We need an upper tape head for carton sealers, the kind with rollers and a knife, plus an air-driven roller lift. Small packers and sealer builders will order it from our catalogue, about 400 a year. It seals with 48 to 50 mm tape at 300 mm/s and puts at least 35 mm of rolled-down tape on both end walls. Weak or half-filled cartons are the reason for the lift. With the air on, a carton should feel no more than 20 N, and the rollers should be up within a second. Design each pressing roller for 30 N. Fingers must be kept off the blade whenever it isn't cutting.

The sealer is fixed. Two side channels take guides 97 mm over both, 22 mm high and 10 mm deep, and carton tops run 2 mm below the guides. The channel floors are slotted, so things may stick out 8 mm there. A 6 mm index pin stops the head lengthwise. Clear of the channels you have 140 mm of width, centred, 480 mm of length and 280 mm above the carton. The sealer carries the tape roll, behind and above. It gives air at 5 to 6 bar through a valve and a 6 mm tube, and 24 V DC. It wants a "rollers up" signal on a three-pin M12 A-coded plug. It's dry in there, with cardboard dust and adhesive.

One person has to lift the head out to thread or clean it, so keep it under 4.5 kg without tape. Aim for 450 euros in parts and assembly. We have lathes, mills, a laser, a press brake, welding and printers. Outside we can get castings, extrusions, moulded plastic and rubber, springs, heat treatment, plating and paint, and the usual catalogue parts.

## Design

**What the carton does to the head**

I measure y against the cartons' travel and z upward, with the carton's top at z = 43. The front wall arrives at 300 mm/s and must push a roller in while tape is laid on it. Then the top passes, the tape is cut near the rear edge, and a second roller wipes the tail down.

The loads are 30 N on each pressing roller, the tape's pull, and the lift's own force. The pivots see the most. I estimate 90 N in the links, and the cylinder adds up to 104 N, so I allow 200 N on a pivot shaft.

**Two rollers that move as one**

The exit arm hangs from y = 8 with its roller at y = 64 in mid-swing, so that it swings out over the rear wall. If it were independently sprung, a front wall would push that roller toward its outer stop and jam. It has to be withdrawn before the carton arrives.

Two flat links therefore join the arms, above the exit pivot and below the entry pivot. The arms counter-rotate, and the carton that pushes the entry roller in also lifts the exit roller. One actuator can then lift both.

Reach sets the arm lengths. The entry arm is 99 mm from pivot to axle and its pivot is 59 mm above the carton, so the axle can hang at most 40 mm below the top. The exit arm is 90 mm with its pivot 43 mm up, so it can hang 47 mm below. The stop holds them at about 39 and 46 mm.

Two outer springs pull the exit arm out. Each is stretched from 76 to 108 mm halfway through the swing, at 0.8 N/mm. That is 26 N each before initial tension, and at 24 mm from the pivot the pair gives about 1.2 N m.

**Sizing the lift**

I estimate that springs and weight ask 62 N at the rod. A 12 mm cylinder with a 6 mm rod pulls π/4 × (12² − 6²) × 0.6 = 51 N at 6 bar, which is too little. A 16 mm bore pulls 104 N at 6 bar and 86 N at 5 bar. I take an ISO 6432 cylinder, 16 by 50, with a magnetic piston for the signal.

Lying down, its 212 mm from eye to clevis would share the 72 mm between the plates with springs, stop post and knife. The brief allows 280 mm above the carton, so the cylinder hangs from a mast of the left plate and pulls the left link up. With the air vented, the piston follows the arms.

It uses 32 mm of its stroke. Outward, a polyurethane sleeve on the links' tie meets an upright post with 18 mm of stroke still left, so the piston never strikes its front cap. I allow 300 N at that post, over three times the links' force. Inward, the piston does reach its rear cap. A flow-control elbow slows the lift to 0.6 s to keep that blow small.

**Frame and arms from sheet**

Cast or milled side frames would need patterns or long machining, and 450 euros at 400 a year doesn't carry that. Plates, arms and links are laser-cut, and most of the round cross pieces are bar tapped M4 at both ends. Countersunk screws centre each bar, so no jig is needed.

The side plates are 2.5 mm thick. The right one has about 33,000 mm² left after its windows, so it weighs 0.65 kg. At 5 mm the pair would gain 1.4 kg and break the mass limit. The right plate is DC01. The left is S355, because its mast takes the piston's blow.

Pivot shafts are 303 stainless, 7.95 mm, in flanged polymer bushes that run dry. With 100 N on a bush 6.5 mm from a plate, the bending moment is 650 N mm. Over the tapped section's 46 mm³ that is 14 MPa. Acetal sleeves turned from rod space the arms and links. There are too many lengths for moulds to pay.

**A knife that the carton fires**

A second cylinder could drive the blade, but it would need a valve and timing from the sealer. Here two arms ride on the carton on straight shoes. When the rear edge leaves their heels, a spring drops the toothed blade.

Riding, the arms stand 12.3 degrees up with the teeth 7 mm above the carton. At rest the spring is stretched from 50 to 91 mm at 0.10 N/mm. Its 4 N acts 88 mm from the pivot and gives 0.4 N m.

A weak carton sets that rate. Riding, the spring is 119 mm long and its 7 N acts at 166 mm, which makes 1.2 N m. I estimate 0.6 N m more from the knife's weight and 0.2 from the guard's spring. The 2.0 N m press 17 N at the toes, 116 mm from the pivot, and 12 N at the heels, 169 mm from it. That leaves 3 N at the toes for the spring's initial tension. Wire of 0.9 mm, at 0.18 N/mm, would press 25 N there, so the wire is 0.8 mm.
 The heels end at y = 134 and the resting teeth are at y = 178, so the tail is about 44 mm long, plus 3 mm for every 10 ms that the knife takes to fall at 300 mm/s.

The blade is 55 mm wide, of hardened O1, with both flanks of each tooth ground. Polyurethane rings in arc slots stop the arms both ways. A sheet guard with a lip under the teeth is sprung shut. Its tails bear on sleeves fixed across the frame, so it opens as the knife is lifted. A felt inside it oils the teeth.

**Keeping hold of a cut end**

The tape passes a knurled roller whose one-way clutch stops the roll from pulling it back. A spring and two fibre washers set the drag, about 2 to 8 N by estimate. The tape then runs under an idler, over a guide roller on the entry arm and down a stainless guide plate.

A flat cut end would droop. Two fingers hold its edges while a crown presses its back, so it is cupped and stands out to the tyre. The tyres are orange nitrile rubber, 51 mm wide for 50 mm tape, moulded on aluminium cores. They are the only pieces that need a mould.

**Fitting the sealer**

Two milled aluminium blocks, 10 mm thick, bring the 77 mm over the plates to 97 mm. Each has a 6.2 mm hole for the index pin. Their bolts also hold the wipe-down brush, and stand 5.9 mm past the blocks.

The sensor's lead leaves a slack loop at the cylinder and runs down the mast. It crosses behind the far spacer and goes forward outside the right plate, above the windows, to an M8 coupling. It passes no closed hole, so a sensor is changed without soldering. A ready-made lead goes on through a grommet to the M12 plug. The air tube pushes into the elbow.

**Assembly and service**

The head is built up from the left plate: bars, then the left arms, then sleeves, links and rollers, then the right arms and the right plate. The spring bridge and post bar are screwed from outside on the left. Springs, cylinder, brush, blocks and leads follow. Last, the elbow's needle is opened from shut until the lift takes 0.6 s. Windows give access to the oil pad, the clevis and the tape path.

**Check against the brief**

- Length 430 mm of 480: met. Height above the carton 251 mm of 280: met.
- Width: the tension stud stands furthest out, 62.5 mm left of centre against 70: met.
- Channels: the blocks are 97 mm over both, 22 mm high and 10 mm deep, and their bolts stand out 5.9 mm of 8: met. Their undersides run 2 mm above the carton, and the 6 mm index pin has a 6.2 mm hole: met.
- Supply and plug: an elbow for 6 mm tube, a 24 V sensor and a three-pin M12 A-coded plug: met. The "rollers up" signal is to be tested, since a carton alone brings the piston within 2.2 mm of its end. The sensor's switching range has to be worked out against that.
- Mass: my first estimate is 3.3 kg and adding up the pieces gives about 3.7 kg. Both are under 4.5 kg; to be weighed.
- 35 mm of rolled tape: the axles reach 39 and 46 mm down. Met in reach; the laid legs are to be tested.
- 48 to 50 mm tape: met by the 51 mm tyres and the 55 mm blade.
- 30 N on a roller: the exit axle sees 30 × 64.6 / 4 = 485 N mm, or 10 MPa, and 303 stainless yields at about 190: met for the axle. The rest of the load path is to be tested.
- 20 N on a weak carton: the knife still rests on it, with an estimated 17 N while only the toes are on it and 12 N at the heels. A carton over about 200 mm long lies under toes, heels and brush at once. The flat shoes then press between 12 and 17 N, so as little as 3 N is left for the bristles and the spring's initial tension together, and the bristles as they are may push more. Missed; to be tested. Before release the bristles must be finer, and the knife spring softer still if that is not enough, until a carton feels 20 N at most. How much finer has to be worked out, and it costs some of the brush's wipe. The soft knife spring costs cutting force, so the cut and the wiped tail must both be tried.
- Lift within a second: set to 0.6 s at 6 bar, and slower at 5 bar, where 86 N still exceeds the estimated 62 N; to be tested at both, as is running at 300 mm/s.
- Covered blade: the guard is shut at rest, but it stands open while the knife rides on a carton, and it gives way to a hand that lifts the knife. Missed. Before any head is sold, the guard must be changed and tried, so that it stays shut while the knife is up, whether a carton or a hand has lifted it, and bares the teeth only for the cut. What opens it then has to be worked out. Neither the finer bristles nor the new guard is in the model yet: it still has the coarser bristles and the guard that opens as the knife is lifted.
- 450 euros: not costed; parts and assembly have to be priced at 400 a year before release. Sheet, bar, catalogue parts and a single cylinder serve it.

Some weak spots remain. A plain elbow, or a needle opened too far, would let the piston's blow bend the mast, so before release the needle must be made to lock at its setting and the head be marked against plain elbows, or the mast be stiffened. I estimate 157 MPa there at the 0.6 s setting. The last 18 mm or so of the front leg lies below the entry roller's reach and is not rolled. Above an estimated 19 N of tape pull, drag and unwinding together, the springs may not keep the tyres down. With the drag at 8 N that leaves 11 N for the roll, whose pull must be asked of the buyer. The pivots have no seals against dust; their wear in cardboard dust and adhesive has to be tried, and seals added if they bind.

design.py (build123d, millimetres) builds the pieces and their assembly, and ends with product, the parts list, where each made piece names the folder of its shop programs. Its other words: bodies: what moves as one, the first standing still; joins: how the copies of a body hold; joints: a tree, each at 0 in the pose drawn; flexible: thin and springy; stops: copies that meet at the end of a range; loops: pins that close a linkage; followers: pushed along until they touch; springs: their two ends; cables: drawn only; order: each copy with the way it comes from, and how far; show: about six seconds of the product at work; stands: false if it is held, hung or bolted down; mounted: what a wall, door or bench holds; part_of: the larger machine; in_place: wound, tied or threaded where it sits; yearly: how many are made in a year; spec: the ratings, loads, sizes and flows of such a product; drives: what moves each axis; tools: tool points with their payload. Part 1 of 3:

FILE: design.py
"""Upper taping head of a case sealer, with an air cylinder that withdraws its rollers.

Cartons pass under it toward -y. Places are (y, z). Plates, levers and round pieces are built with their own
X along y, Y along z and Z across the head; side is -1 for the left and 1 for the right.
"""

import math

from build123d import *


SIDES = (-1, 1)
UP = (Align.CENTER, Align.CENTER, Align.MIN)
DOWN = (Align.CENTER, Align.CENTER, Align.MAX)


def step(point, length, angle):
    """The point that lies length from point, angle degrees above +y."""
    return point[0] + length * math.cos(math.radians(angle)), point[1] + length * math.sin(math.radians(angle))


def bearing(start, end):
    return math.degrees(math.atan2(end[1] - start[1], end[0] - start[0]))


def seen_from(origin, point, angle=0):
    """point in a frame that stands at origin and is turned by angle."""
    return step((0, 0), math.dist(origin, point), bearing(origin, point) - angle)


def within(origin, angle, point):
    """The reverse of seen_from."""
    return step(step(origin, point[0], angle), point[1], angle + 90)


# ---------------------------------------------------------------- fasteners and fits
# Machine screws and plain nuts are fitted with medium threadlocker
M4, M4_CORE, M4_CLEAR, M4_PITCH = 4, 3.3, 4.5, 0.7
SINK_D, SINK_HOLE = 9, 5.5  # countersink for ISO 10642 M4; the wide hole leaves a land in thin plate
SCREW_L, SHORT_SCREW_L, EAR_SCREW_L = 10, 8, 6
TAP_DEPTH, DRILL_DEPTH = 9, 11.5
SHORT_TAP_DEPTH, SHORT_DRILL_DEPTH = 6.7, 8.5
DRILL_POINT = 140
M6_CLEAR, M8_CLEAR = 6.6, 8.5
BREAK = 0.3  # lead-in on turned ends
SHAFT_BORE, SHAFT_D, BUSH_BORE = 8, 7.95, 8.03
BUSH_SEAT, BUSH_L, BUSH_FLANGE, BUSH_T = 10, 4, 15, 1  # polymer bush in a 10 H7 seat
BUSH_MOUTH = BUSH_SEAT + 2 * BREAK
ROLLER_BORE, BRONZE_L, BRONZE_FLANGE, BRONZE_T = 12, 8, 16, 2  # sintered bush in a 12 H7 seat
CLUTCH_SEAT, CLUTCH_L = 11.97, 12  # a drawn cup needs this much tighter a seat in aluminium
SLEEVE_BORE, SLEEVE_PLAY = 8.2, 0.4
END_PLAY = 0.2
CUT_PLAY = 0.3  # round a part in a laser-cut hole
LUG_R, LUG_DEPTH, LUG_PITCH = 5, 11, 12  # the two tapped holes in each ear of a bent cross plate
LUG_PAIR = [(LUG_DEPTH, side * LUG_PITCH / 2) for side in SIDES]  # depth from the web's back, and place along the web
NUT_AF, NUT_H, BUTTON_L, LONG_BUTTON_L = 7, 3.2, 6, 8

# ---------------------------------------------------------------- frame
INNER = 36  # middle to the inside of a side plate
PLATE_T = 2.5
OUTER = INNER + PLATE_T
PLATE_LOW, PLATE_TOP = 45, 188
CARTON_TOP = PLATE_LOW - 2  # both tyres and the knife's heels ride here together
SPACER_D, SPACER_Z = 10, 172
SPACERS = [(y, SPACER_Z) for y in (0, 35, 249)]
EXIT_PIVOT = (8, 86)
ENTRY_PIVOT = (303, 102)
POST_BAR = (192, 147.5)
CYLINDER_PIVOT = (170, 281)
STOP_PIN = (POST_BAR[0], 78)  # stops the knife, opens its guard and holds the post's foot
FRAME_ANCHOR = (108, 121)  # far hooks of the outer springs
EARTH_SCREW = (-26, 112)  # for the host's bonding strap
EARTH_D, EARTH_CORE, EARTH_PITCH, EARTH_L = 2.5, 2.05, 0.45, 3
SPARE_HOLES = [((-38, 94), 7), ((-12, 149), 6), ((118, 106), 8)]  # for other hosts' fittings
LEFT_SPARE_HOLE = ((-7, 130), 4.5)
PLATE_NOSE = [(-10, PLATE_TOP, 8), (-33, 112, 6), (-60, 112, 7), (-49, 93, 15), (-31, 68, 5), (-31, PLATE_LOW, 2)]
PLATE_TAIL = [(118, PLATE_LOW, 10), (130, 52, 10), (326, 52, 10), (338, PLATE_LOW, 10), (364, PLATE_LOW, 12), (378, 88, 14), (296, 120, 20),
              (282, PLATE_TOP, 4), (240, PLATE_TOP, 6), (229, 165, 6)]  # the entry end and the overall length
WINDOWS, WINDOW_R = [((153.5, 92), 53, 64), ((247, 88), 86, 56), ((319, 76), 42, 32)], 8  # to oil the pad, reach the clevis and thread the tape
RIGHT_TOP = [(187, 164, 7), (183, 145, 4), (100, 145, 25), (37, PLATE_TOP, 8)]
LEFT_TOP = [(217, 165, 5), (213, 230, 40), (178, 289.5, 8), (160, 289.5, 7), (172, 226, 60), (184, 171, 6), (121, 171, 8), (106, 156, 2)]
CATCH_ROOT, CATCH_END, CATCH_LOW, CATCH_SLOT = 48, 97, 160, 4  # finger of the left plate that locates the head in its host
CATCH_START, CATCH_LEG, CATCH_ANGLE = 57, 12.5, 25

NECK_L, NECK_D = 13.5, 7
POST_D, POST_SLOT_W, POST_SLOT_DEPTH, POST_RAKE = 12, 7.1, 5.5, 35  # stops the links; the slot's depth is at the middle of the raked top
POST_TOP = POST_BAR[1] - NECK_D / 2 + POST_SLOT_DEPTH
POST_EYE = 8.2  # the stop pin passes through its round foot, so that a blow cannot turn it
STOP_RING_D, STOP_RING_L, TIE_BUMPER_D, TIE_BUMPER_L = 24, 6, 22, 25.6
ANCHOR_GROOVE_D, ANCHOR_GROOVE_W, ANCHOR_HEAD = 5, 2, 3

BLOCK_T, BLOCK_H, BLOCK_NOSE, BLOCK_END, BLOCK_LEAD = 10, 22, -32, 50, 3  # slide into the host's channels
BRUSH_BOLT, BRUSH_BOLT_L = (-7, 58), 20
BLOCK_DOWEL, DOWEL_D, DOWEL_L, DOWEL_HOLE = (36, 56), 4, 12, 4.3
BLOCK_LOCK, BLOCK_LOCK_D = (18, 56), 6.2  # the host's 6 mm index pin holds the head here against the cartons' drag

# ---------------------------------------------------------------- roller arms and links
ARM_T = 2.5
ARM_X = 32.3  # inside of the exit and knife arms
ENTRY_X = 28  # inside of the entry arms
EXIT_PIN = (-3, 116)
ARM_ANCHOR = (7, 110)  # near hooks of the outer springs
EXIT_AXLE = (64, 15)
EXIT_ARM = [(EXIT_PIN, 8), (EXIT_PIVOT, 9.5), ((37, 48), -20), (EXIT_AXLE, 8), ((61, 71), 11), (ARM_ANCHOR, 8)]
ENTRY_AXLE = (252, 17)
ENTRY_PIN = (274, 72)  # brings both tyres to the carton's top at once

LINK_X, LINK_T, LINK_H, LINK_SLOPE = 13, 3, 15, -2
LINK_NOSE, LINK_CHAMFER, LINK_EYE_R = 11, 3.5, 8.5
TIE_AT, KINK_AT = 163, 176  # along the link
TIE = step(EXIT_PIN, TIE_AT, LINK_SLOPE)

TYRE_D, TYRE_W, TYRE_CROWN, TYRE_EDGE = 30, 51, 0.6, 1
CORE_D, ROLLER_L, KNURL_D = 20, 51.6, 18
ROLLER_END = ROLLER_L / 2 + BRONZE_T
SLEEVE_D, EXIT_SLEEVE_D, GUARD_SLEEVE_D, ENTRY_SLEEVE_D = 12, 14, 15, 16
RING_GROOVE_D, RING_GROOVE_W, HOOK_RING_BORE, HOOK_RING_WIRE = 11, 2, 14.4, 1.6

# ---------------------------------------------------------------- tape path
# The tape comes from the host's roll, behind and above. It runs down in front of the clutch roller, which grips its adhesive, under the idler,
# up over the guide roller and down the guide plate to the entry tyre. As the arm swings out, the guide roller rises and draws the cut end back to the tyre.
CLUTCH_AXLE = (361, 77)
IDLER_AXLE = (349, 55)
GUIDE_AXLE = (339, 83)  # on a carton the tape from the idler runs nearly toward the arm's pivot, so that its pull does not lift the tyres
GUIDE_MIDDLE, GUIDE_SLOPE = (311, 65), 50  # the tape's side of the guide plate, above the path of the carton's edge
GUIDE_H, GUIDE_T = 12, 2
# Two fingers hold the tape's edges while a crown presses on its back, so that the cut end is cupped and stands out to the tyre.
FINGER_W, FINGER_L, FINGER_DROP, FINGER_RISE, FINGER_R = 8, 11, 4.2, 15, 3.5  # only their tips touch the adhesive
FINGER_TOP = -GUIDE_H / 2 - GUIDE_T
CROWN_W, CROWN_L, CROWN_ANGLE, CROWN_R = 12, 9, 15, 4
GUIDE_SCREWS = [within(GUIDE_MIDDLE, GUIDE_SLOPE, (v, depth)) for depth, v in LUG_PAIR]
ENTRY_ARM = [(ENTRY_PIVOT, 11), (ENTRY_PIN, 8), (ENTRY_AXLE, 8), ((277, 34), -16), (GUIDE_AXLE, 8)]  # hollowed to clear the carton's edge

# A spring presses the clutch roller between two fibre washers; its nut sets the tape's tension from 2 to 8 N.
FRICTION_D, FRICTION_T = 16, 1.5
TENSION_X = ROLLER_END + FRICTION_T
PRESSER_L, PRESSER_FLAT = 12, 6.5  # its flat lies in a D hole of the left plate
PRESSER_SPRING = {"outer": 11.5, "wire": 1.2, "coils": 3.5, "free": 16.5, "fitted": 12}
TENSION_SEAT = TENSION_X + PRESSER_L + PRESSER_SPRING["fitted"]
CLUTCH_SHAFT_L, TENSION_STUD_L, TENSION_STUD_IN = 86, 20, 7.5

# ---------------------------------------------------------------- knife and guard
KNIFE_RIDE, KNIFE_LIFT = 12.3, 13  # on a carton, with the teeth above the tape even when the air holds the rollers up, and at the upper stop
GUARD_PIVOT = (180, 52)
GUARD_W, GUARD_T = 56, 1.2
GUARD = [(-12.9, -2), (-12.9, -14), (-4.5, -32.5), (7, -32)]  # middle of the sheet, from the guard's pivot
GUARD_KNEE, BLADE_ANGLE = within(GUARD_PIVOT, 0, GUARD[1]), bearing(GUARD[2], GUARD[1])
BLADE_DROP, BLADE_GAP = 19.5, 3.4  # the teeth from the guard's knee: down along its face, and behind it
BLADE_TIP = within(GUARD_KNEE, BLADE_ANGLE, (-BLADE_DROP, -BLADE_GAP))
BLADE_W, BLADE_H, BLADE_T, BLADE_BEVEL = 55, 16, 1.2, 35  # the bevel is square to each flank
TEETH, TOOTH_H = 14, 3.5
BLADE_SCREW_X, BLADE_SCREW_AT = 16, 11.5
CARRIER_H, CARRIER_T = 10, 2.5
CARRIER = within(BLADE_TIP, BLADE_ANGLE, (BLADE_SCREW_AT, -BLADE_T - CARRIER_T))  # middle of its back
CARRIER_LUGS = [(LUG_DEPTH + k * LUG_PITCH, 0) for k in (0, 1)]
KNIFE_SLOPE, BRIDGE_AT = 20.5, 126  # line of the middle spring, from the exit pivot
BRIDGE_W, BRIDGE_T, BRIDGE_ACCESS = 10, 2.5, 11  # its left screws are driven through a slot in the side plate
BRIDGE = within(EXIT_PIVOT, KNIFE_SLOPE, (BRIDGE_AT, -BRIDGE_T / 2))  # middle of its underside
TONGUE_L, TONGUE_ROOT, TONGUE_R, TONGUE_HOLE = 27, 10, 4.2, 3.2
CARRIER_SCREWS = [within(CARRIER, BLADE_ANGLE, (v, depth)) for depth, v in CARRIER_LUGS]
BRIDGE_SCREWS = [within(BRIDGE, KNIFE_SLOPE, (v, depth)) for depth, v in LUG_PAIR]
# A straight shoe from toe to heel lies flat on the carton. The heel lets the knife fall when the tape's rear leg is as long as the exit roller reaches
HEEL_R, TOE_R = 5, 22
HEEL, TOE = (within(ENTRY_PIVOT, KNIFE_RIDE, seen_from(ENTRY_PIVOT, (y, CARTON_TOP + r))) for y, r in ((134, HEEL_R), (187, TOE_R)))
KNIFE_ARM = [(ENTRY_PIVOT, 11), ((184, 136), -30), (BRIDGE_SCREWS[1], 7.5), (BRIDGE_SCREWS[0], 7.5), ((80, 78), -58), (HEEL, HEEL_R), (TOE, TOE_R)]
KNIFE_WINDOWS = [[(219, 42, 3), (287, 100, 3), (211, 96, 4)], [(153, 34, 3), (170, 42, 4), (171, 95, 5), (146, 112, 2), (148, 76, 80)]]
STOP_SLOT_W = STOP_RING_D + 1

GUARD_OPEN = 82  # at full lift of the knife
GUARD_SCREW_X, GUARD_SCREW_V = 16, -9
HINGE_T, HINGE_X = 2.5, 29
GUARD_RING_L = 3
HINGE_BACK = GUARD[0][0] + GUARD_T / 2
HINGE_TOP, HINGE_LOW = -2.5, -13.3
EAR_R, EAR_HOLE, EAR_FOOT = 6.3, 8.25, -1
TAIL_L, TAIL_R, TAIL_FACE, TAIL_SKEW = 22.5, 2.5, 13, 22  # the tails lie under the stop pin's sleeves; their offset opens the guard early
FELT_T, FELT_W, FELT_L = 3, 54, 6  # the teeth press 0.2 into it
COIL_R, COIL_WIRE, COIL_PITCH, COIL_TURNS, COIL_X = 5.5, 0.9, 1, 5, 19
COIL_LEG, COIL_HOLE, COIL_PRELOAD = 11.8, 2, 60

# ---------------------------------------------------------------- tension springs
SPRING_X = 22.5
ARM_SPRING = {"outer": 10.5, "wire": 1.3, "coils": 45, "free": 76}
KNIFE_SPRING = {"outer": 11, "wire": 0.8, "coils": 38, "free": 50}  # soft enough for a weak carton
KNIFE_SPRING_TWIST = 38  # its loops lie askew, between the upright ring and the level tongue
ARM_SLOPE = bearing(ARM_ANCHOR, FRAME_ANCHOR)
ARM_HOOKS = [step(p, way * (ANCHOR_GROOVE_D + ARM_SPRING["wire"]) / 2, ARM_SLOPE) for p, way in ((ARM_ANCHOR, -1), (FRAME_ANCHOR, 1))]
HOOK_RING = step(EXIT_PIVOT, (HOOK_RING_BORE - RING_GROOVE_D) / 2, KNIFE_SLOPE)
KNIFE_HOOKS = [step(HOOK_RING, (HOOK_RING_BORE - KNIFE_SPRING["wire"]) / 2, KNIFE_SLOPE), step(EXIT_PIVOT, BRIDGE_AT - TONGUE_L, KNIFE_SLOPE)]

# ---------------------------------------------------------------- cylinder: ISO 6432, 16 x 50; sizes run down from its pivot
CYLINDER_X, CYLINDER_TILT = -15, 16
BORE, STROKE, ROD_D, ROD_OUT = 16, 50, 6, 20
LIFT_RIDE = 17.8  # on a carton
LIFT_REST, LIFT_BUMP = -11, -12  # the links lie on their bumper, and squeeze it under a blow; the piston is far from its front cap
BARREL_D, REAR_CAP_D, FRONT_CAP_D, NOSE_D, NOSE_PITCH = 17.3, 20, 18, 16, 1.5
EYE_W, EYE_TOP, EYE_HOLE = 12, 11, 6
REAR_CAP, FRONT_CAP, NOSE_END = (8.5, 19.5), (97, 110), 127
REAR_PORT, FRONT_PORT, PORT_FACE, PORT_D, PORT_DEPTH, AIRWAY = 13.5, 103, 8.5, 5, 4, 2.5
ROD_EXTENSION = 20  # a catalogue option
PISTON_AT, PISTON_L, ROD_SHOULDER, ROD_THREAD = 28, 12, 132 + ROD_EXTENSION, 16  # drawn in
CLEVIS_W, CLEVIS_GAP, CLEVIS_THROAT, CLEVIS_L, CLEVIS_TIP = 12, 6, 24, 36, 7  # DIN 71752 G6x24; it straddles the left link
CLEVIS_AT = ROD_SHOULDER + ROD_THREAD + CLEVIS_THROAT
CLEVIS_PIN = step(CYLINDER_PIVOT, CLEVIS_AT + ROD_OUT, CYLINDER_TILT - 90)
STANDOFF_AF, STANDOFF_L = 13, INNER + CYLINDER_X - EYE_W / 2
JOURNAL_D, JOURNAL_L = 5.95, EYE_W + END_PLAY
STUD_D, STUD_PITCH, STUD_L, RELIEF_D, RELIEF_W = 5, 0.8, 8, 3.8, 1.3  # the lock nut only keeps the eye on, and is run down lightly
MAST_BOLT_D, MAST_BOLT_PITCH, MAST_BOLT_CORE, MAST_BOLT_L, STANDOFF_TAP, STANDOFF_DRILL = 8, 1.25, 6.8, 12, 9.9, 12
ELBOW_TURN, ELBOW_AXIS, ELBOW_REACH, ELBOW_D, AIR_TUBE = 28, 7.5, 22, 11.5, 6
SEAL_D, SEAL_T = 7.8, 0.8
CLAMP, CLAMP_D, SENSOR, SENSOR_W, SENSOR_H, SENSOR_TURN = (38, 54), 20, (21, 52), 5, 6, 9

# ---------------------------------------------------------------- brush; its holder's Z runs up the front face
BRUSH_FOOT, BRUSH_TILT = (-40.7, 55.4), 20
HOLDER_T, HOLDER_H, HOLDER_SIDE_H, HOLDER_TOP_W, HOLDER_TOP_L = 1.5, 46, 40.5, 65, 25
HOLDER_X, HOLDER_EYE_R = INNER - 0.1, 7.5  # its powder coat fills the rest
BRUSH_DEEP, BRUSH_H, BRISTLE_L = 24, 24, 45
TUFTS, TUFT_ROWS, TUFT_PITCH, TUFT_D, TUFT_SPLAY = 23, 6, 2.8, 2.6, 11
BRUSH_SCREW, BRUSH_SCREW_D, BRUSH_SCREW_L, BRUSH_PILOT, BRUSH_ACCESS = (19, 13), 3.5, 13, 2.7, 8

# ---------------------------------------------------------------- connector and lead
PLUG_X, PLUG, BRACKET_TILT = 13, (-40.3, 143), 31
BRACKET_T, BRACKET_LEFT, BRACKET_NEAR, BRACKET_FAR, BRACKET_LEG, BRACKET_CORNER = 2, 11.5, 17, 18, 36, 2
BRACKET_SCREW, BRACKET_SCREW_L = (10.5, -22.5), 10
BRACKET_PIN, BRACKET_PIN_D, BRACKET_PIN_L = (0, -30), 3, 6
PLUG_D, PLUG_HOLE, PLUG_H, PLUG_TAIL, PLUG_NUT_AF, PLUG_NUT_H = 12, 12.2, 12, 12, 17, 4  # M12 x 1, A-coded, IEC 61076-2-101
PLUG_BORE, PLUG_PINS = 9, [(*step((0, 0), 2.5, angle), -3) for angle in (155, 245, 335)]
CABLE_D, LEAD_BEND = 2.8, 12
# the spare length of the sensor's lead, in the cylinder's frame: over the standoff, down behind the barrel, and up in front of it
LEAD_LOOP = [(0, -12.5, -11), (-4, -11.5, -1), (-7.2, -7.2, 7), (-7.7, 0, 9.7), (-7.7, 8.3, 6), (-5.5, 13.5, -8), (-3, 14, -50), (-4, 17, -88), (-1, 16, -105), (6, 8, -113.5),
             (11.5, -1.5, -109), (13.5, -6, -97), (15, -9, -75), (12, -16, -54), (5.5, -18.5, -33), (-3.5, -16, -12), (-9.5, -12, 2), (-13.5, -4, 9)]
LEAD_DROP = [(-30, 176, 289), (-32, 185, 276), (-33, 190, 242), (-31.5, 201, 214), (-28.5, 228, 196), (-26, 252, 180)]  # down the mast to the far spacer
LEAD_SLOPE, LEAD_TIE, LEAD_LEAVES = -11, -12, 18  # it crosses the head behind that spacer, strapped to it
LEAD_TURN = [(27.5, 265, 169), (29.5, 284, 165), (36.5, 294, 159), (42, 290, 147), (41.5, 275, 136)]  # and passes round the right plate's edge
LEAD_Z = 134  # forward above the windows
COUPLING, COUPLING_D, COUPLING_L = (112, LEAD_Z), 10, 32  # M8 x 1, A-coded, IEC 61076-2-104
GROMMET, GROMMET_HOLE, GROMMET_BORE, GROMMET_D = (3, 136), 14, 10.2, 17  # passes the M8 socket
CLIP_D, CLIP_W, CLIP_T, CLIP_BEND, CLIP_HOLE, CLIP_LEG, CLIP_END = 3, 10, 1.2, 1, 4.4, 8, 5  # nylon P-clip
CLIP_GRIP, CLINCH_L = 2 * CLIP_T + 0.2, 10
CLIPS = [((250, LEAD_Z), CLIP_D), ((200, LEAD_Z), CLIP_D), ((92, LEAD_Z), COUPLING_D)]  # place and bore; each stud lies below
TIE_X = -25.5


# ---------------------------------------------------------------- sketches that several pieces use
def rounded(corners):
    """A polygon of (u, v, radius)."""
    with BuildSketch() as sketch:
        Polygon(*[corner[:2] for corner in corners], align=None)
        for u, v, radius in corners:
            if radius:
                fillet(sketch.vertices().sort_by_distance((u, v, 0))[0], radius)
    return sketch.sketch


def lever(circles, origin=(0, 0)):
    """The outline that runs anticlockwise round (centre, radius) circles; a negative radius is a hollow in the edge."""
    circles = [(seen_from(origin, centre), radius) for centre, radius in circles]
    pairs = list(zip(circles, circles[1:] + circles[:1]))
    normals = [bearing(a, b) - math.degrees(math.acos((r - s) / math.dist(a, b))) for (a, r), (b, s) in pairs]
    with BuildSketch() as sketch:
        with BuildLine():
            for k, ((a, r), (b, s)) in enumerate(pairs):
                way = math.copysign(1, r)
                middle = normals[k - 1] + way * (way * (normals[k] - normals[k - 1]) % 360) / 2
                ThreePointArc(step(a, r, normals[k - 1]), step(a, r, middle), step(a, r, normals[k]))
                Line(step(a, r, normals[k]), step(b, s, normals[k]))
        make_face()
    return sketch.sketch


def bent(middle, t):
    """The section of a sheet whose middle follows these points, bent to an inside radius of one thickness."""
    ways = [bearing(a, b) for a, b in zip(middle, middle[1:])]
    left, right = [], []
    for point, before, after in zip(middle, ways[:1] + ways, ways + ways[-1:]):
        turn = (after - before + 180) % 360 - 180
        reach = t / 2 / math.cos(math.radians(turn / 2))
        inside, outside = (t, 2 * t) if turn else (0, 0)
        left.append((*step(point, reach, before + turn / 2 + 90), inside if turn > 0 else outside))
        right.append((*step(point, reach, before + turn / 2 - 90), outside if turn > 0 else inside))
    return rounded(right + left[::-1])


def from_outside(points, side, t, origin=(0, 0)):
    """Places on the outer face of a left or right plate."""
    return [Location((*seen_from(origin, p), t if side > 0 else 0), (0 if side > 0 else 180, 0, 0)) for p in points]


def blind_hole(depth, drilled, d=M4, core=M4_CORE):
    """A tapped hole down from z = 0."""
    tip = drilled + core / 2 / math.tan(math.radians(DRILL_POINT / 2))
    with BuildPart() as hole:
        with BuildSketch(Plane.XZ):
            Polygon((0, 0), (0, -tip), (core / 2, -drilled), (core / 2, -depth), (d / 2, -depth), (d / 2, -BREAK), (d / 2 + BREAK, 0), align=None)
        revolve(axis=Axis.Z)
    return hole.part


# ---------------------------------------------------------------- frame
def frame_screws(side):
    return [*SPACERS, EXIT_PIVOT, ENTRY_PIVOT, IDLER_AXLE, STOP_PIN, POST_BAR] + ([CLUTCH_AXLE] if side > 0 else [])


def stud_holes():
    """For the self-clinching studs that hold the cable clips on the right plate."""
    return [step(place, d / 2 + CLIP_LEG, -90) for place, d in CLIPS]


def d_shape(play=0):
    """The section of the presser sleeve."""
    with BuildSketch() as section:
        Circle((FRICTION_D + play) / 2)
        with Locations((PRESSER_FLAT + play / 2, 0)):
            Rectangle(FRICTION_D, FRICTION_D, align=(Align.MIN, Align.CENTER), mode=Mode.SUBTRACT)
    return section.sketch


def catch_line():
    """The middle of the catch's section, along y and across."""
    start = (CATCH_START, PLATE_T / 2)
    crest = step(start, CATCH_LEG, CATCH_ANGLE)
    return [(CATCH_ROOT, PLATE_T / 2), start, crest, step(crest, CATCH_LEG, -CATCH_ANGLE), (CATCH_END, PLATE_T / 2)]


def plate_blank(side, catch_end=CATCH_ROOT):
    slot = CATCH_LOW - CATCH_SLOT
    catch = [(CATCH_ROOT - CATCH_SLOT, slot, 1.9), (CATCH_ROOT - CATCH_SLOT, CATCH_LOW, 1.9), (catch_end, CATCH_LOW, 0), (catch_end, PLATE_TOP, 0)]
    with BuildSketch() as blank:
        add(rounded(PLATE_NOSE + PLATE_TAIL + (RIGHT_TOP if side > 0 else LEFT_TOP + catch)))
        holes = [*SPARE_HOLES, (BRUSH_BOLT, M6_CLEAR), (BLOCK_DOWEL, DOWEL_HOLE), (within(BRUSH_FOOT, BRUSH_TILT, BRUSH_SCREW), BRUSH_ACCESS)]
        holes += [(within(PLUG, BRACKET_TILT, BRACKET_SCREW), M4_CLEAR), (GROMMET, GROMMET_HOLE)] if side > 0 else [(CYLINDER_PIVOT, M8_CLEAR), LEFT_SPARE_HOLE]
        for centre, d in holes:
            with Locations(centre):
                Circle(d / 2, mode=Mode.SUBTRACT)
        for centre, length, height in WINDOWS:
            with Locations(centre):
                RectangleRounded(length, height, WINDOW_R, mode=Mode.SUBTRACT)
        if side < 0:
            with Locations(Location(CLUTCH_AXLE)):
                add(d_shape(CUT_PLAY), mode=Mode.SUBTRACT)
            add(lever([(screw, BRIDGE_ACCESS / 2) for screw in BRIDGE_SCREWS]), mode=Mode.SUBTRACT)
    return blank.sketch


def side_plate(side):
    with BuildPart() as plate:
        extrude(plate_blank(side), amount=PLATE_T)
        if side < 0:
            extrude(Plane.XZ.offset(-PLATE_TOP) * bent(catch_line(), PLATE_T), amount=PLATE_TOP - CATCH_LOW)
        with Locations(*from_outside([*frame_screws(side), FRAME_ANCHOR], side, PLATE_T)):
            CounterSinkHole(SINK_HOLE / 2, SINK_D / 2, counter_sink_angle=90)
        if side > 0:
            with Locations(*stud_holes()):
                Hole(M4 / 2)
        with Locations(within(PLUG, BRACKET_TILT, BRACKET_PIN) if side > 0 else EARTH_SCREW):
            Hole((BRACKET_PIN_D if side > 0 else EARTH_D) / 2)
    return plate.part


def make_left_plate():
    return side_plate(-1)


def make_right_plate():
    return side_plate(1)


def cross_bar(d, length):
    """A round bar, tapped M4 in both ends."""
    with BuildPart() as bar:
        Cylinder(d / 2, length, align=UP)
        chamfer(bar.edges().filter_by(GeomType.CIRCLE), BREAK)
        with Locations(Location((0, 0, length)), Location((0, 0, 0), (180, 0, 0))):
            add(blind_hole(TAP_DEPTH, min(DRILL_DEPTH, length / 2 - 2)), mode=Mode.SUBTRACT)
    return bar.part


def make_spacer():
    return cross_bar(SPACER_D, 2 * INNER)


def make_pivot_shaft():
    return cross_bar(SHAFT_D, 2 * INNER)


def make_clutch_shaft():
    """Hardened and ground to 8 h6 as sold, which the clutch's rollers need."""
    return cross_bar(SHAFT_BORE, CLUTCH_SHAFT_L)


def make_arm_shaft():
    return cross_bar(SHAFT_D, 2 * ARM_X)


def make_entry_shaft():
    return cross_bar(SHAFT_D, 2 * ENTRY_X)


def make_tie_pin():
    return cross_bar(SHAFT_BORE, 2 * LINK_X)


def make_stop_pin():
    return cross_bar(SHAFT_BORE, 2 * INNER)


def spring_post(reach):
    """Stands on z = 0; the spring's loop lies in the groove at reach."""
    with BuildPart() as post:
        Cylinder(SHAFT_BORE / 2, reach + ANCHOR_HEAD, align=UP)
        chamfer(post.edges().filter_by(GeomType.CIRCLE), BREAK)
        with BuildSketch(Plane.XZ):
            with Locations((ANCHOR_GROOVE_D / 2, reach)):
                Rectangle(SHAFT_BORE, ANCHOR_GROOVE_W, align=(Align.MIN, Align.CENTER))
        revolve(axis=Axis.Z, mode=Mode.SUBTRACT)
        with Locations(Location((0, 0, 0), (180, 0, 0))):
            add(blind_hole(SHORT_TAP_DEPTH, SHORT_DRILL_DEPTH), mode=Mode.SUBTRACT)
    return post.part


def make_frame_spring_post():
    return spring_post(INNER - SPRING_X)


def make_arm_spring_post():
    return spring_post(ARM_X - SPRING_X)


def make_post_bar():
    with BuildPart() as bar:
        add(cross_bar(SPACER_D, 2 * INNER))
        with BuildSketch(Plane.XZ):
            with Locations((NECK_D / 2, INNER)):
                Rectangle(SPACER_D, NECK_L, align=(Align.MIN, Align.CENTER))
        revolve(axis=Axis.Z, mode=Mode.SUBTRACT)
    return bar.part


POST_EYE_AT = POST_TOP - STOP_PIN[1]


def make_stop_post():
    """Its forked top, about z = 0, straddles the neck of the post bar."""
    r = POST_D / 2
    with BuildPart() as post:
        with BuildSketch(Plane.XZ):
            with BuildLine():
                Polyline((0, -POST_EYE_AT - r), (0, r), (r, r), (r, -POST_EYE_AT))
                CenterArc((0, -POST_EYE_AT), r, 0, -90)
            make_face()
        revolve(axis=Axis.Z)
        split(bisect_by=Plane.XY.rotated((POST_RAKE, 0, 0)), keep=Keep.BOTTOM)
        Box(2 * POST_D, POST_SLOT_W, 2 * POST_SLOT_DEPTH, mode=Mode.SUBTRACT)
        with Locations(Location((0, 0, -POST_EYE_AT), (0, 90, 0))):
            Hole(POST_EYE / 2)
    return post.part


def block_outline():
    low, near, far = PLATE_LOW - BRUSH_BOLT[1], BLOCK_NOSE - BRUSH_BOLT[0], BLOCK_END - BRUSH_BOLT[0]
    with BuildSketch() as outline:
        Polygon((near, low), (far, low), (far - BLOCK_LEAD, low + BLOCK_H), (near + BLOCK_LEAD, low + BLOCK_H), align=None)
    return outline.sketch


def make_side_block():
    with BuildPart() as block:
        extrude(block_outline(), amount=BLOCK_T)
        Hole(M6_CLEAR / 2)
        with Locations(seen_from(BRUSH_BOLT, BLOCK_DOWEL)):
            Hole(DOWEL_D / 2)
        with Locations(seen_from(BRUSH_BOLT, BLOCK_LOCK)):
            Hole(BLOCK_LOCK_D / 2)
    return block.part


def make_standoff():
    with BuildPart() as standoff:
        with BuildSketch():
            RegularPolygon(STANDOFF_AF / 2, 6, major_radius=False)
        extrude(amount=STANDOFF_L)
        with Locations((0, 0, STANDOFF_L)):
            Cylinder(JOURNAL_D / 2, JOURNAL_L, align=UP)
        with Locations((0, 0, STANDOFF_L + JOURNAL_L)):
            Cylinder(RELIEF_D / 2, RELIEF_W, align=UP)
        with Locations((0, 0, STANDOFF_L + JOURNAL_L + RELIEF_W)):
            Cylinder(STUD_D / 2, STUD_L - RELIEF_W, align=UP)
        chamfer(standoff.edges().sort_by(Axis.Z)[-1], 2 * BREAK)
        with Locations(Location((0, 0, 0), (180, 0, 0))):
            add(blind_hole(STANDOFF_TAP, STANDOFF_DRILL, MAST_BOLT_D, MAST_BOLT_CORE), mode=Mode.SUBTRACT)
    return standoff.part


# ---------------------------------------------------------------- sleeves, bumpers and rollers
def sleeve(d, room, bore=SLEEVE_BORE):
    """Stands about z = 0, in a gap of this width."""
    with BuildPart() as tube:
        Cylinder(d / 2, room - SLEEVE_PLAY)
        Hole(bore / 2)
        chamfer(tube.edges().filter_by(GeomType.CIRCLE), BREAK)
    return tube.part


ARM_BUSH_END = ARM_X + ARM_T + BUSH_T - BUSH_L
ENTRY_BUSH_END = ENTRY_X + ARM_T + BUSH_T - BUSH_L
# the gap along x that each sleeve fills
OUTER_LINK_GAP = (LINK_X + LINK_T + BUSH_T, ARM_X)
ENTRY_LINK_GAP = (OUTER_LINK_GAP[0], ENTRY_X)
STOP_GAP = (POST_D / 2, INNER - STOP_RING_L)
GUARD_GAP = (HINGE_T - HINGE_X, COIL_X - COIL_WIRE)
GUARD_RING_GAP = (HINGE_X, ARM_X)
EXIT_RING_GAP = (ROLLER_END, ARM_X)


def width(gap):
    return gap[1] - gap[0]


def make_exit_pivot_sleeve():
    with BuildPart() as tube:
        add(sleeve(EXIT_SLEEVE_D, 2 * ARM_BUSH_END))
        with BuildSketch(Plane.XZ):
            with Locations((RING_GROOVE_D / 2, 0)):
                Rectangle(EXIT_SLEEVE_D, RING_GROOVE_W, align=(Align.MIN, Align.CENTER))
        revolve(axis=Axis.Z, mode=Mode.SUBTRACT)
    return tube.part


def make_outer_link_sleeve():
    return sleeve(SLEEVE_D, width(OUTER_LINK_GAP))


def make_middle_link_sleeve():
    return sleeve(SLEEVE_D, 2 * LINK_X)


def make_entry_link_sleeve():
    return sleeve(SLEEVE_D, width(ENTRY_LINK_GAP))


def make_entry_pivot_sleeve():
    return sleeve(ENTRY_SLEEVE_D, 2 * ENTRY_BUSH_END)


def make_stop_sleeve():
    """Keeps a stop ring in place, and rolls on a tail of the guard."""
    return sleeve(SLEEVE_D, width(STOP_GAP))


def make_tension_spacer():
    return sleeve(FRICTION_D, INNER - TENSION_X + SLEEVE_PLAY)


def make_presser_sleeve():
    with BuildPart() as tube:
        add(sleeve(FRICTION_D, PRESSER_L + SLEEVE_PLAY))
        with Locations((PRESSER_FLAT, 0)):
            Box(FRICTION_D, FRICTION_D, PRESSER_L, align=(Align.MIN, Align.CENTER, Align.CENTER), mode=Mode.SUBTRACT)
    return tube.part


def make_guard_sleeve():
    return sleeve(GUARD_SLEEVE_D, width(GUARD_GAP))


def make_guard_ring():
    """Centres the guard on its shaft, so that its tails run between the entry tyre and the stop rings."""
    return sleeve(SLEEVE_D, GUARD_RING_L + SLEEVE_PLAY)


def make_exit_roller_ring():
    return sleeve(SLEEVE_D, width(EXIT_RING_GAP))


def make_idler_roller():
    return sleeve(SLEEVE_D, 2 * INNER)


def bumper(d, length):
    with BuildPart() as tube:
        Cylinder(d / 2, length, align=UP)
        Hole(SHAFT_BORE / 2)
    return tube.part


def make_stop_ring():
    return bumper(STOP_RING_D, STOP_RING_L)


def make_tie_bumper():
    return bumper(TIE_BUMPER_D, TIE_BUMPER_L)


def roller(d, bore):
    with BuildPart() as tube:
        Cylinder(d / 2, ROLLER_L)
        Hole(bore / 2)
        chamfer(tube.edges().filter_by(GeomType.CIRCLE), BREAK)
    return tube.part


def make_roller_core():
    return roller(CORE_D, ROLLER_BORE)


def make_knurled_roller():
    return roller(KNURL_D, CLUTCH_SEAT)


def make_tyre():
    edge = TYRE_D / 2 - TYRE_CROWN
    with BuildPart() as tyre:
        with BuildSketch(Plane.XZ) as section:
            with BuildLine():
                ThreePointArc((edge, -TYRE_W / 2), (TYRE_D / 2, 0), (edge, TYRE_W / 2))
                Polyline((edge, TYRE_W / 2), (CORE_D / 2, TYRE_W / 2), (CORE_D / 2, -TYRE_W / 2), (edge, -TYRE_W / 2))
            make_face()
            fillet(section.vertices().group_by(Axis.X)[-1], TYRE_EDGE)
        revolve(axis=Axis.Z)
    return tyre.part


# ---------------------------------------------------------------- arms and links
def arm(blank, pivot, screws, side):
    with BuildPart() as plate:
        extrude(blank, amount=ARM_T)
        with Locations(*from_outside([(0, 0)], side, ARM_T)):
            CounterSinkHole(BUSH_SEAT / 2, BUSH_MOUTH / 2, counter_sink_angle=90)
        with Locations(*from_outside(screws, side, ARM_T, pivot)):
            CounterSinkHole(SINK_HOLE / 2, SINK_D / 2, counter_sink_angle=90)
    return plate.part


def exit_arm_blank():
    return lever(EXIT_ARM, EXIT_PIVOT)


def make_left_exit_arm():
    return arm(exit_arm_blank(), EXIT_PIVOT, [EXIT_PIN, EXIT_AXLE, ARM_ANCHOR], -1)


def make_right_exit_arm():
    return arm(exit_arm_blank(), EXIT_PIVOT, [EXIT_PIN, EXIT_AXLE, ARM_ANCHOR], 1)


ENTRY_SHAFTS = [ENTRY_PIN, GUIDE_AXLE, ENTRY_AXLE]


def entry_arm_blank():
    return lever(ENTRY_ARM, ENTRY_PIVOT)


def make_left_entry_arm():
    return arm(entry_arm_blank(), ENTRY_PIVOT, ENTRY_SHAFTS + GUIDE_SCREWS, -1)


def make_right_entry_arm():
    return arm(entry_arm_blank(), ENTRY_PIVOT, ENTRY_SHAFTS + GUIDE_SCREWS, 1)


KNIFE_SCREWS = [GUARD_PIVOT, *CARRIER_SCREWS, *BRIDGE_SCREWS]


def knife_arm_blank():
    radius = math.dist(ENTRY_PIVOT, STOP_PIN)
    spare = math.degrees((STOP_SLOT_W - STOP_RING_D) / 2 / radius)
    with BuildSketch() as blank:
        add(lever(KNIFE_ARM, ENTRY_PIVOT))
        for window in KNIFE_WINDOWS:
            add(rounded([(*seen_from(ENTRY_PIVOT, (y, z)), r) for y, z, r in window]), mode=Mode.SUBTRACT)
        with BuildLine(mode=Mode.PRIVATE) as swing:
            CenterArc((0, 0), radius, bearing(ENTRY_PIVOT, STOP_PIN) + spare, KNIFE_LIFT - 2 * spare)
        SlotArc(swing.line.edge(), STOP_SLOT_W, mode=Mode.SUBTRACT)
    return blank.sketch


def make_left_knife_arm():
    return arm(knife_arm_blank(), ENTRY_PIVOT, KNIFE_SCREWS, -1)


def make_right_knife_arm():
    return arm(knife_arm_blank(), ENTRY_PIVOT, KNIFE_SCREWS, 1)


LINK_EYE, LINK_KNEE = (seen_from(EXIT_PIN, pin, LINK_SLOPE) for pin in (ENTRY_PIN, CLEVIS_PIN))


def link_blank():
    """It dips to the clevis behind the post"""
    half = LINK_H / 2
    with BuildSketch() as blank:
        with Locations((-LINK_NOSE, 0)):
            Rectangle(LINK_NOSE + KINK_AT, LINK_H, align=(Align.MIN, Align.CENTER))
        chamfer(blank.vertices().group_by(Axis.X)[0], LINK_CHAMFER)
        add(lever([((KINK_AT, 0), half), (LINK_KNEE, half)]))
        add(lever([(LINK_KNEE, half), (LINK_EYE, LINK_EYE_R)]))
    return blank.sketch


def link(side):
    with BuildPart() as bar:
        extrude(link_blank(), amount=LINK_T)
        with Locations(*from_outside([(0, 0), LINK_EYE], side, LINK_T)):
            CounterSinkHole(BUSH_SEAT / 2, BUSH_MOUTH / 2, counter_sink_angle=90)
        with Locations(*from_outside([(TIE_AT, 0)], side, LINK_T)):
            CounterSinkHole(SINK_HOLE / 2, SINK_D / 2, counter_sink_angle=90)
        if side < 0:
            with Locations(LINK_KNEE):
                Hole(ROD_D / 2)
    return bar.part


def make_left_link():
    return link(-1)


def make_right_link():
    return link(1)


# ---------------------------------------------------------------- cross plates, bent to a U and screwed between their arms: X across the head, the ears toward +Z
def channel_line(half, t):
    """The middle of the web and of both bends."""
    x = half - t / 2
    return [(-x, LUG_DEPTH), (-x, t / 2), (x, t / 2), (x, LUG_DEPTH)]


def lug_blank(height, t, lugs):
    """An ear from the end of its bend."""
    with BuildSketch() as ear:
        with Locations((2 * t, 0)):
            Rectangle(LUG_DEPTH - 2 * t, height, align=(Align.MIN, Align.CENTER))
        add(lever([(lug, LUG_R) for lug in lugs]))
    return ear.sketch


def channel(half, height, t, lugs):
    with BuildPart() as plate:
        extrude(Plane.XZ * bent(channel_line(half, t), t), amount=height / 2, both=True)
        for x in (t - half, half):
            extrude(Plane((x, 0, 0), x_dir=(0, 0, 1), z_dir=(-1, 0, 0)) * lug_blank(height, t, lugs), amount=t)
        with Locations(*[Location((0, v, depth), (0, 90, 0)) for depth, v in lugs]):
            Hole(M4 / 2)
    return plate.part


def finger_line():
    """The middle of the right finger: past the tape's edge, then in over its adhesive."""
    corner = (ENTRY_X - GUIDE_T / 2, -FINGER_DROP)
    return [(corner[0], 2 * GUIDE_T), corner, step(corner, FINGER_L, 180 - FINGER_RISE)]


def crown_line():
    """The middle of the crown, from the web's lower edge."""
    knee = (FINGER_TOP, GUIDE_T / 2)
    return [(-GUIDE_H / 2, GUIDE_T / 2), knee, step(knee, CROWN_L, 180 + CROWN_ANGLE)]


def finger_root_blank():
    """It carries a finger on the lower lug of an ear, past the relief of the ear's bend."""
    near, far, low = LUG_DEPTH - LUG_R, LUG_DEPTH + LUG_R, FINGER_TOP - FINGER_W
    with BuildSketch() as root:
        add(rounded([(2 * GUIDE_T, FINGER_TOP, 0), (2 * GUIDE_T, low, 0), (far, low, LUG_R), (far, -GUIDE_H / 2, 0), (near, -GUIDE_H / 2, 0), (near, FINGER_TOP, 0)]))
    return root.sketch


def bent_tab(plane, middle, width, radius):
    """A tab of the guide plate from its section in this plane, with the corners of its tip rounded."""
    tip, face = (plane.from_local_coords(point) for point in (middle[-1], step(middle[-1], GUIDE_T / 2, bearing(*middle[-2:]) + 90)))
    with BuildPart() as tab:
        extrude(plane * bent(middle, GUIDE_T), amount=width / 2, both=True)
        fillet(tab.edges().filter_by(Axis(tip, face - tip)).sort_by_distance(tip)[:2], radius)
    return tab.part


def make_guide_plate():
    with BuildPart() as plate:
        add(channel(ENTRY_X, GUIDE_H, GUIDE_T, LUG_PAIR))
        for x in (GUIDE_T - ENTRY_X, ENTRY_X):
            extrude(Plane((x, 0, 0), x_dir=(0, 0, 1), z_dir=(-1, 0, 0)) * finger_root_blank(), amount=GUIDE_T)
        finger = bent_tab(Plane.XZ.offset(FINGER_W / 2 - FINGER_TOP), finger_line(), FINGER_W, FINGER_R)
        add([finger, finger.mirror(Plane.YZ), bent_tab(Plane.YZ, crown_line(), CROWN_W, CROWN_R)])
        with Locations(*[Location((0, v, depth), (0, 90, 0)) for depth, v in LUG_PAIR]):
            Hole(M4 / 2)
    return plate.part


def make_blade_carrier():
    with BuildPart() as carrier:
        add(channel(ARM_X, CARRIER_H, CARRIER_T, CARRIER_LUGS))
        with GridLocations(2 * BLADE_SCREW_X, 0, 2, 1):
            Hole(M4 / 2)
    return carrier.part


def tongue_blank():
    with BuildSketch() as blank:
        Rectangle(2 * TONGUE_ROOT, BRIDGE_W)
        add(lever([((0, 0), TONGUE_ROOT / 2 - END_PLAY), ((0, -TONGUE_L), TONGUE_R)]))
        fillet(blank.vertices().filter_by(lambda v: abs(v.X) < TONGUE_ROOT - 1 and abs(v.Y + BRIDGE_W / 2) < 0.01), BRIDGE_T)
        with Locations((0, -TONGUE_L)):
            Circle(TONGUE_HOLE / 2, mode=Mode.SUBTRACT)
    return blank.sketch


def make_spring_bridge():
    with BuildPart() as bridge:
        add(channel(ARM_X, BRIDGE_W, BRIDGE_T, LUG_PAIR))
        extrude(tongue_blank(), amount=BRIDGE_T)
    return bridge.part


# ---------------------------------------------------------------- blade and guard
TEETH_LINE = [(BLADE_W * (k / (2 * TEETH) - 0.5), 0 if k % 2 else TOOTH_H) for k in range(2 * TEETH + 1)]


def blade_blank():
    """The teeth's tips lie on y = 0."""
    with BuildSketch() as blank:
        Polygon(*TEETH_LINE, (BLADE_W / 2, BLADE_H), (-BLADE_W / 2, BLADE_H), align=None)
        fillet(blank.vertices().group_by(Axis.Y)[-1], 1)
        with Locations(*[(side * BLADE_SCREW_X, BLADE_SCREW_AT) for side in SIDES]):
            Circle(M4_CLEAR / 2, mode=Mode.SUBTRACT)
    return blank.sketch


def make_blade():
    """A V wheel grinds each gullet, so that the edge is sharp along the whole zigzag."""
    run = BLADE_T / math.tan(math.radians(BLADE_BEVEL)) / math.cos(math.radians(bearing(*TEETH_LINE[1:3])))
    with BuildPart() as blade:
        extrude(blade_blank(), amount=BLADE_T)
        with BuildSketch() as wheel:
            Polygon((-BLADE_W / 2, -2 * run), (BLADE_W / 2, -2 * run), *reversed(TEETH_LINE), align=None)
        extrude(wheel.sketch, amount=math.hypot(run, BLADE_T), dir=Vector(0, run, BLADE_T).normalized(), mode=Mode.SUBTRACT)
    return blade.part


def make_guard():
    with BuildPart() as guard:
        extrude(bent(GUARD, GUARD_T), amount=GUARD_W / 2, both=True)
        with Locations(*[Location((HINGE_BACK, GUARD_SCREW_V, side * GUARD_SCREW_X), (0, 90, 0)) for side in SIDES]):
            Hole(M4_CLEAR / 2)
    return guard.part


def hinge_line():
    """The middle of the guard hinge's U, along y and across."""
    back, ear, tip = HINGE_BACK + HINGE_T / 2, HINGE_X - HINGE_T / 2, EAR_FOOT
    return [(tip, -ear), (back, -ear), (back, ear), (tip, ear)]


def ear_blank():
    """An ear of the guard hinge from the end of its bend, with the tail that the stop pin's sleeve holds down."""
    root = HINGE_BACK + 2 * HINGE_T
    span, touch = math.dist(GUARD_PIVOT, STOP_PIN), SLEEVE_D / 2 + TAIL_R
    slope = bearing(GUARD_PIVOT, STOP_PIN) - math.degrees(math.acos((span**2 + TAIL_L**2 - touch**2) / (2 * span * TAIL_L)))
    tip = step((0, 0), TAIL_L, slope)
    with BuildSketch() as ear:
        Polygon((root, HINGE_LOW), (EAR_FOOT, HINGE_LOW), (0, -EAR_R / 2), (0, HINGE_TOP), (root, HINGE_TOP), align=None)
        Circle(EAR_R)
        add(lever([((0, 0), EAR_R - 1), (tip, TAIL_R), (step(tip, -TAIL_FACE, slope - TAIL_SKEW), TAIL_R)]))
        Circle(EAR_HOLE / 2, mode=Mode.SUBTRACT)
    return ear.sketch


COIL_HOLE_AT = (COIL_X, -COIL_R + (COIL_HOLE - COIL_WIRE) / 2)


def make_guard_hinge():
    with BuildPart() as hinge:
        extrude(Plane.XZ.offset(-HINGE_TOP) * bent(hinge_line(), HINGE_T), amount=HINGE_TOP - HINGE_LOW)
        for z in (-HINGE_X, HINGE_X - HINGE_T):
            extrude(Plane.XY.offset(z) * ear_blank(), amount=HINGE_T)
        Hole(EAR_HOLE / 2)
        with Locations(*[Location((HINGE_BACK, GUARD_SCREW_V, side * GUARD_SCREW_X), (0, 90, 0)) for side in SIDES]):
            Hole(M4_CLEAR / 2)
        with Locations(Location((HINGE_BACK, COIL_HOLE_AT[1], COIL_HOLE_AT[0]), (0, 90, 0))):
            Hole(COIL_HOLE / 2)
    return hinge.part


def felt_blank():
    with BuildSketch() as blank:
        RectangleRounded(FELT_W, FELT_L, 1)
    return blank.sketch


def make_oil_pad():
    with BuildPart() as pad:
        extrude(felt_blank(), amount=FELT_T)
    return pad.part


COIL_REST = step(CARRIER, -CARRIER_H / 4, BLADE_ANGLE)  # the long leg's tip bears here, on the carrier's back
COIL_LONG_LEG = round(math.sqrt(math.dist(GUARD_PIVOT, COIL_REST) ** 2 - (COIL_R + COIL_WIRE / 2) ** 2), 1)
COIL_SWEEP = round(360 * COIL_TURNS + bearing(GUARD_PIVOT, COIL_REST) % 360 + math.degrees(math.asin((COIL_R + COIL_WIRE / 2) / math.dist(GUARD_PIVOT, COIL_REST))), 1)

COIL_RISE = COIL_PITCH * COIL_SWEEP / 360


def make_guard_spring():
    leaves = step((0, 0), COIL_R, COIL_SWEEP - 90)
    with BuildPart() as spring:
        Cylinder(COIL_R + COIL_WIRE / 2, COIL_RISE + COIL_WIRE, align=UP)  # the close-wound coils
        Hole(COIL_R - COIL_WIRE / 2)
        for start, z, angle, length in (((0, -COIL_R), COIL_WIRE / 2, 180, COIL_LEG), (leaves, COIL_RISE + COIL_WIRE / 2, COIL_SWEEP, COIL_LONG_LEG)):
            with BuildSketch(Plane((*start, z), z_dir=(*step((0, 0), 1, angle), 0))):
                Circle(COIL_WIRE / 2 - 0.01)
            extrude(amount=length)
    return spring.part


def coil_spring(sizes, length):
    with BuildPart() as spring:
        Cylinder(sizes["outer"] / 2, length, align=UP)
        Hole(sizes["outer"] / 2 - sizes["wire"])
    return spring.part


def make_arm_spring():
    return coil_spring(ARM_SPRING, math.dist(*ARM_HOOKS))


def make_knife_spring():
    return coil_spring(KNIFE_SPRING, math.dist(*KNIFE_HOOKS))


def make_presser_spring():
    return coil_spring(PRESSER_SPRING, PRESSER_SPRING["fitted"])


# ---------------------------------------------------------------- brush holder and connector bracket
HOLDER_EYE = seen_from(BRUSH_FOOT, BRUSH_BOLT, BRUSH_TILT)


def holder_top_line():
    """The middle of the front face and the top flange, seen from the side."""
    corner = (HOLDER_T / 2, HOLDER_H - HOLDER_T / 2 * math.tan(math.radians((90 + BRUSH_TILT) / 2)))
    return [(HOLDER_T / 2, 0), corner, step(corner, HOLDER_TOP_L - HOLDER_T, -BRUSH_TILT)]


def holder_side_line():
    """The middle of the front face and the roots of both cheeks, seen from above."""
    x, root = HOLDER_X - HOLDER_T / 2, 3 * HOLDER_T
    return [(-x, root), (-x, HOLDER_T / 2), (x, HOLDER_T / 2), (x, root)]


def cheek_blank():
    """A cheek of the brush holder from the end of its bend."""
    root = 2 * HOLDER_T
    with BuildSketch() as cheek:
        add(rounded([(root, 0, 0), (14, 0, 4), step(HOLDER_EYE, HOLDER_EYE_R, 240) + (0,), step(HOLDER_EYE, HOLDER_EYE_R, 20) + (0,), (26, 20, 6), (11, 28, 4), (9, HOLDER_SIDE_H, 2), (root, HOLDER_SIDE_H, 0)]))
        with Locations(HOLDER_EYE):
            Circle(HOLDER_EYE_R)
            Circle(M6_CLEAR / 2, mode=Mode.SUBTRACT)
        with Locations(BRUSH_SCREW):
            Circle(BRUSH_SCREW_D / 2 + END_PLAY, mode=Mode.SUBTRACT)
    return cheek.sketch


def make_brush_holder():
    with BuildPart() as holder:
        extrude(bent(holder_side_line(), HOLDER_T), amount=HOLDER_SIDE_H)
        extrude(Plane.YZ * bent(holder_top_line(), HOLDER_T), amount=HOLDER_TOP_W / 2, both=True)
        for x in (-HOLDER_X, HOLDER_X - HOLDER_T):
            extrude(Plane.YZ.offset(x) * cheek_blank(), amount=HOLDER_T)
    return holder.part


BRACKET_HOLES = [(BRACKET_SCREW, M4_CLEAR), (BRACKET_PIN, BRACKET_PIN_D + CUT_PLAY)]


def bracket_line():
    x = OUTER - PLUG_X + BRACKET_T / 2
    return [(-BRACKET_LEFT, -BRACKET_T / 2), (x, -BRACKET_T / 2), (x, -BRACKET_LEG)]


def make_connector_bracket():
    with BuildPart() as bracket:
        extrude(Plane.XZ.offset(-BRACKET_FAR) * bent(bracket_line(), BRACKET_T), amount=BRACKET_NEAR + BRACKET_FAR)
        fillet(bracket.edges().filter_by(Axis.Z).group_by(Axis.X)[0] + bracket.edges().filter_by(Axis.X).group_by(Axis.Z)[0], BRACKET_CORNER)
        Hole(PLUG_HOLE / 2)
        for centre, d in BRACKET_HOLES:
            with Locations(Location((OUTER - PLUG_X, *centre), (0, 90, 0))):
                Hole(d / 2)
    return bracket.part


# ---------------------------------------------------------------- bought parts
def spun(profile, socket=0, socket_depth=0):
    """A round part from its (radius, z) outline, with a hexagon socket in its top."""
    with BuildPart() as part:
        with BuildSketch(Plane.XZ):
            Polygon(*profile, align=None)
        revolve(axis=Axis.Z)
        if socket:
            with BuildSketch(Plane.XY.offset(max(z for _, z in profile))):
                RegularPolygon(socket / 2, 6, major_radius=False)
            extrude(amount=-socket_depth, mode=Mode.SUBTRACT)
    return part.part


def shank(d, length, top=0):
    return [(d / 2, top), (d / 2, 0.1 * d - length), (0.4 * d, -length), (0, -length)]


def make_countersunk_screw(length):
    return spun([(0, 0), (4.48, 0), *shank(M4, length, -2.48)], 2.5, 1.5)


def make_button_screw(length, d=M4, head=7.6, height=2.2, key=2.5):
    dome = [(0, 1), (0.41, 1), (0.71, 0.73), (0.91, 0.41), (1, 0.16), (1, 0)]
    return spun([*[(u * head / 2, v * height) for u, v in dome], *shank(d, length)], key, 0.6 * height)


def make_clinch_stud():
    return spun([(0, 0), (M4 / 2, 0), (M4 / 2, CLINCH_L - 0.45), (M4 / 2 - 0.45, CLINCH_L), (0, CLINCH_L)])


def make_tension_stud():
    return spun([(0, 0), *shank(M4, TENSION_STUD_L)])


def make_cap_screw():
    return spun([(0, 4), (3.15, 4), (3.5, 3.6), (3.5, 0), *shank(M4, BRACKET_SCREW_L)], 3, 2.2)


def make_tapping_screw():
    r = BRUSH_SCREW_D / 2
    with BuildPart() as screw:
        add(spun([(0, 2.9), (2.25, 2.9), (3.3, 1.7), (3.3, 0), (r, 0), (r, 2.8 - BRUSH_SCREW_L), (0.35, -BRUSH_SCREW_L), (0, -BRUSH_SCREW_L)]))
        with Locations((0, 0, 2.9)):
            for turn in (0, 90):
                Box(3.6, 0.8, 3, rotation=(0, 0, turn), mode=Mode.SUBTRACT)
    return screw.part


def hexagon(af, height):
    corner = af / math.sqrt(3)
    edge = 0.8 * (corner - af / 2)
    with BuildPart() as head:
        with BuildSketch():
            RegularPolygon(af / 2, 6, major_radius=False)
        extrude(amount=height)
        add(spun([(0, 0), (af / 2 - 0.05, 0), (corner + 0.05, edge), (corner + 0.05, height - edge), (af / 2 - 0.05, height), (0, height)]), mode=Mode.INTERSECT)
    return head.part


def make_bolt(d, length, af, height):
    with BuildPart() as bolt:
        add(hexagon(af, height))
        add(spun([(0, 0), *shank(d, length)]))
    return bolt.part


def make_nut(d, af, height, collar=0):
    with BuildPart() as nut:
        add(hexagon(af, height))
        if collar:
            with Locations((0, 0, height)):
                Cone(0.47 * af, 0.4 * af, collar, align=UP)
        Hole(d / 2)
    return nut.part


def make_washer(bore, d, t):
    return spun([(bore / 2, 0), (d / 2, 0), (d / 2, t), (bore / 2, t)])


def make_spring_pin(d, length):
    """Drawn as pressed into its drilled hole."""
    wall = d / 5
    with BuildPart() as pin:
        Cylinder(d / 2, length, align=UP)
        chamfer(pin.edges().filter_by(GeomType.CIRCLE), wall / 2)
        Hole(d / 2 - wall)
        with Locations((0, -d / 2)):
            Box(0.6 * wall, d, length, align=UP, mode=Mode.SUBTRACT)
    return pin.part


def flanged(seat, length, flange, t):
    low = t - length
    return spun([(BUSH_BORE / 2, low), (seat / 2 - BREAK, low), (seat / 2, low + BREAK), (seat / 2, 0), (flange / 2, 0), (flange / 2, t), (BUSH_BORE / 2 + BREAK, t), (BUSH_BORE / 2, t - BREAK)])


def make_pivot_bush():
    return flanged(BUSH_SEAT, BUSH_L, BUSH_FLANGE, BUSH_T)


def make_roller_bush():
    return flanged(ROLLER_BORE, BRONZE_L, BRONZE_FLANGE, BRONZE_T)


def make_clutch():
    return sleeve(ROLLER_BORE, CLUTCH_L + SLEEVE_PLAY, BUSH_BORE)


def make_hook_ring():
    with BuildPart() as ring:
        Torus((HOOK_RING_BORE + HOOK_RING_WIRE) / 2, HOOK_RING_WIRE / 2)
    return ring.part


def ridges(top, count):
    return [p for k in range(count) for p in ((NOSE_D / 2 - 0.8, top - k * NOSE_PITCH), (NOSE_D / 2, top - (k + 0.5) * NOSE_PITCH))]
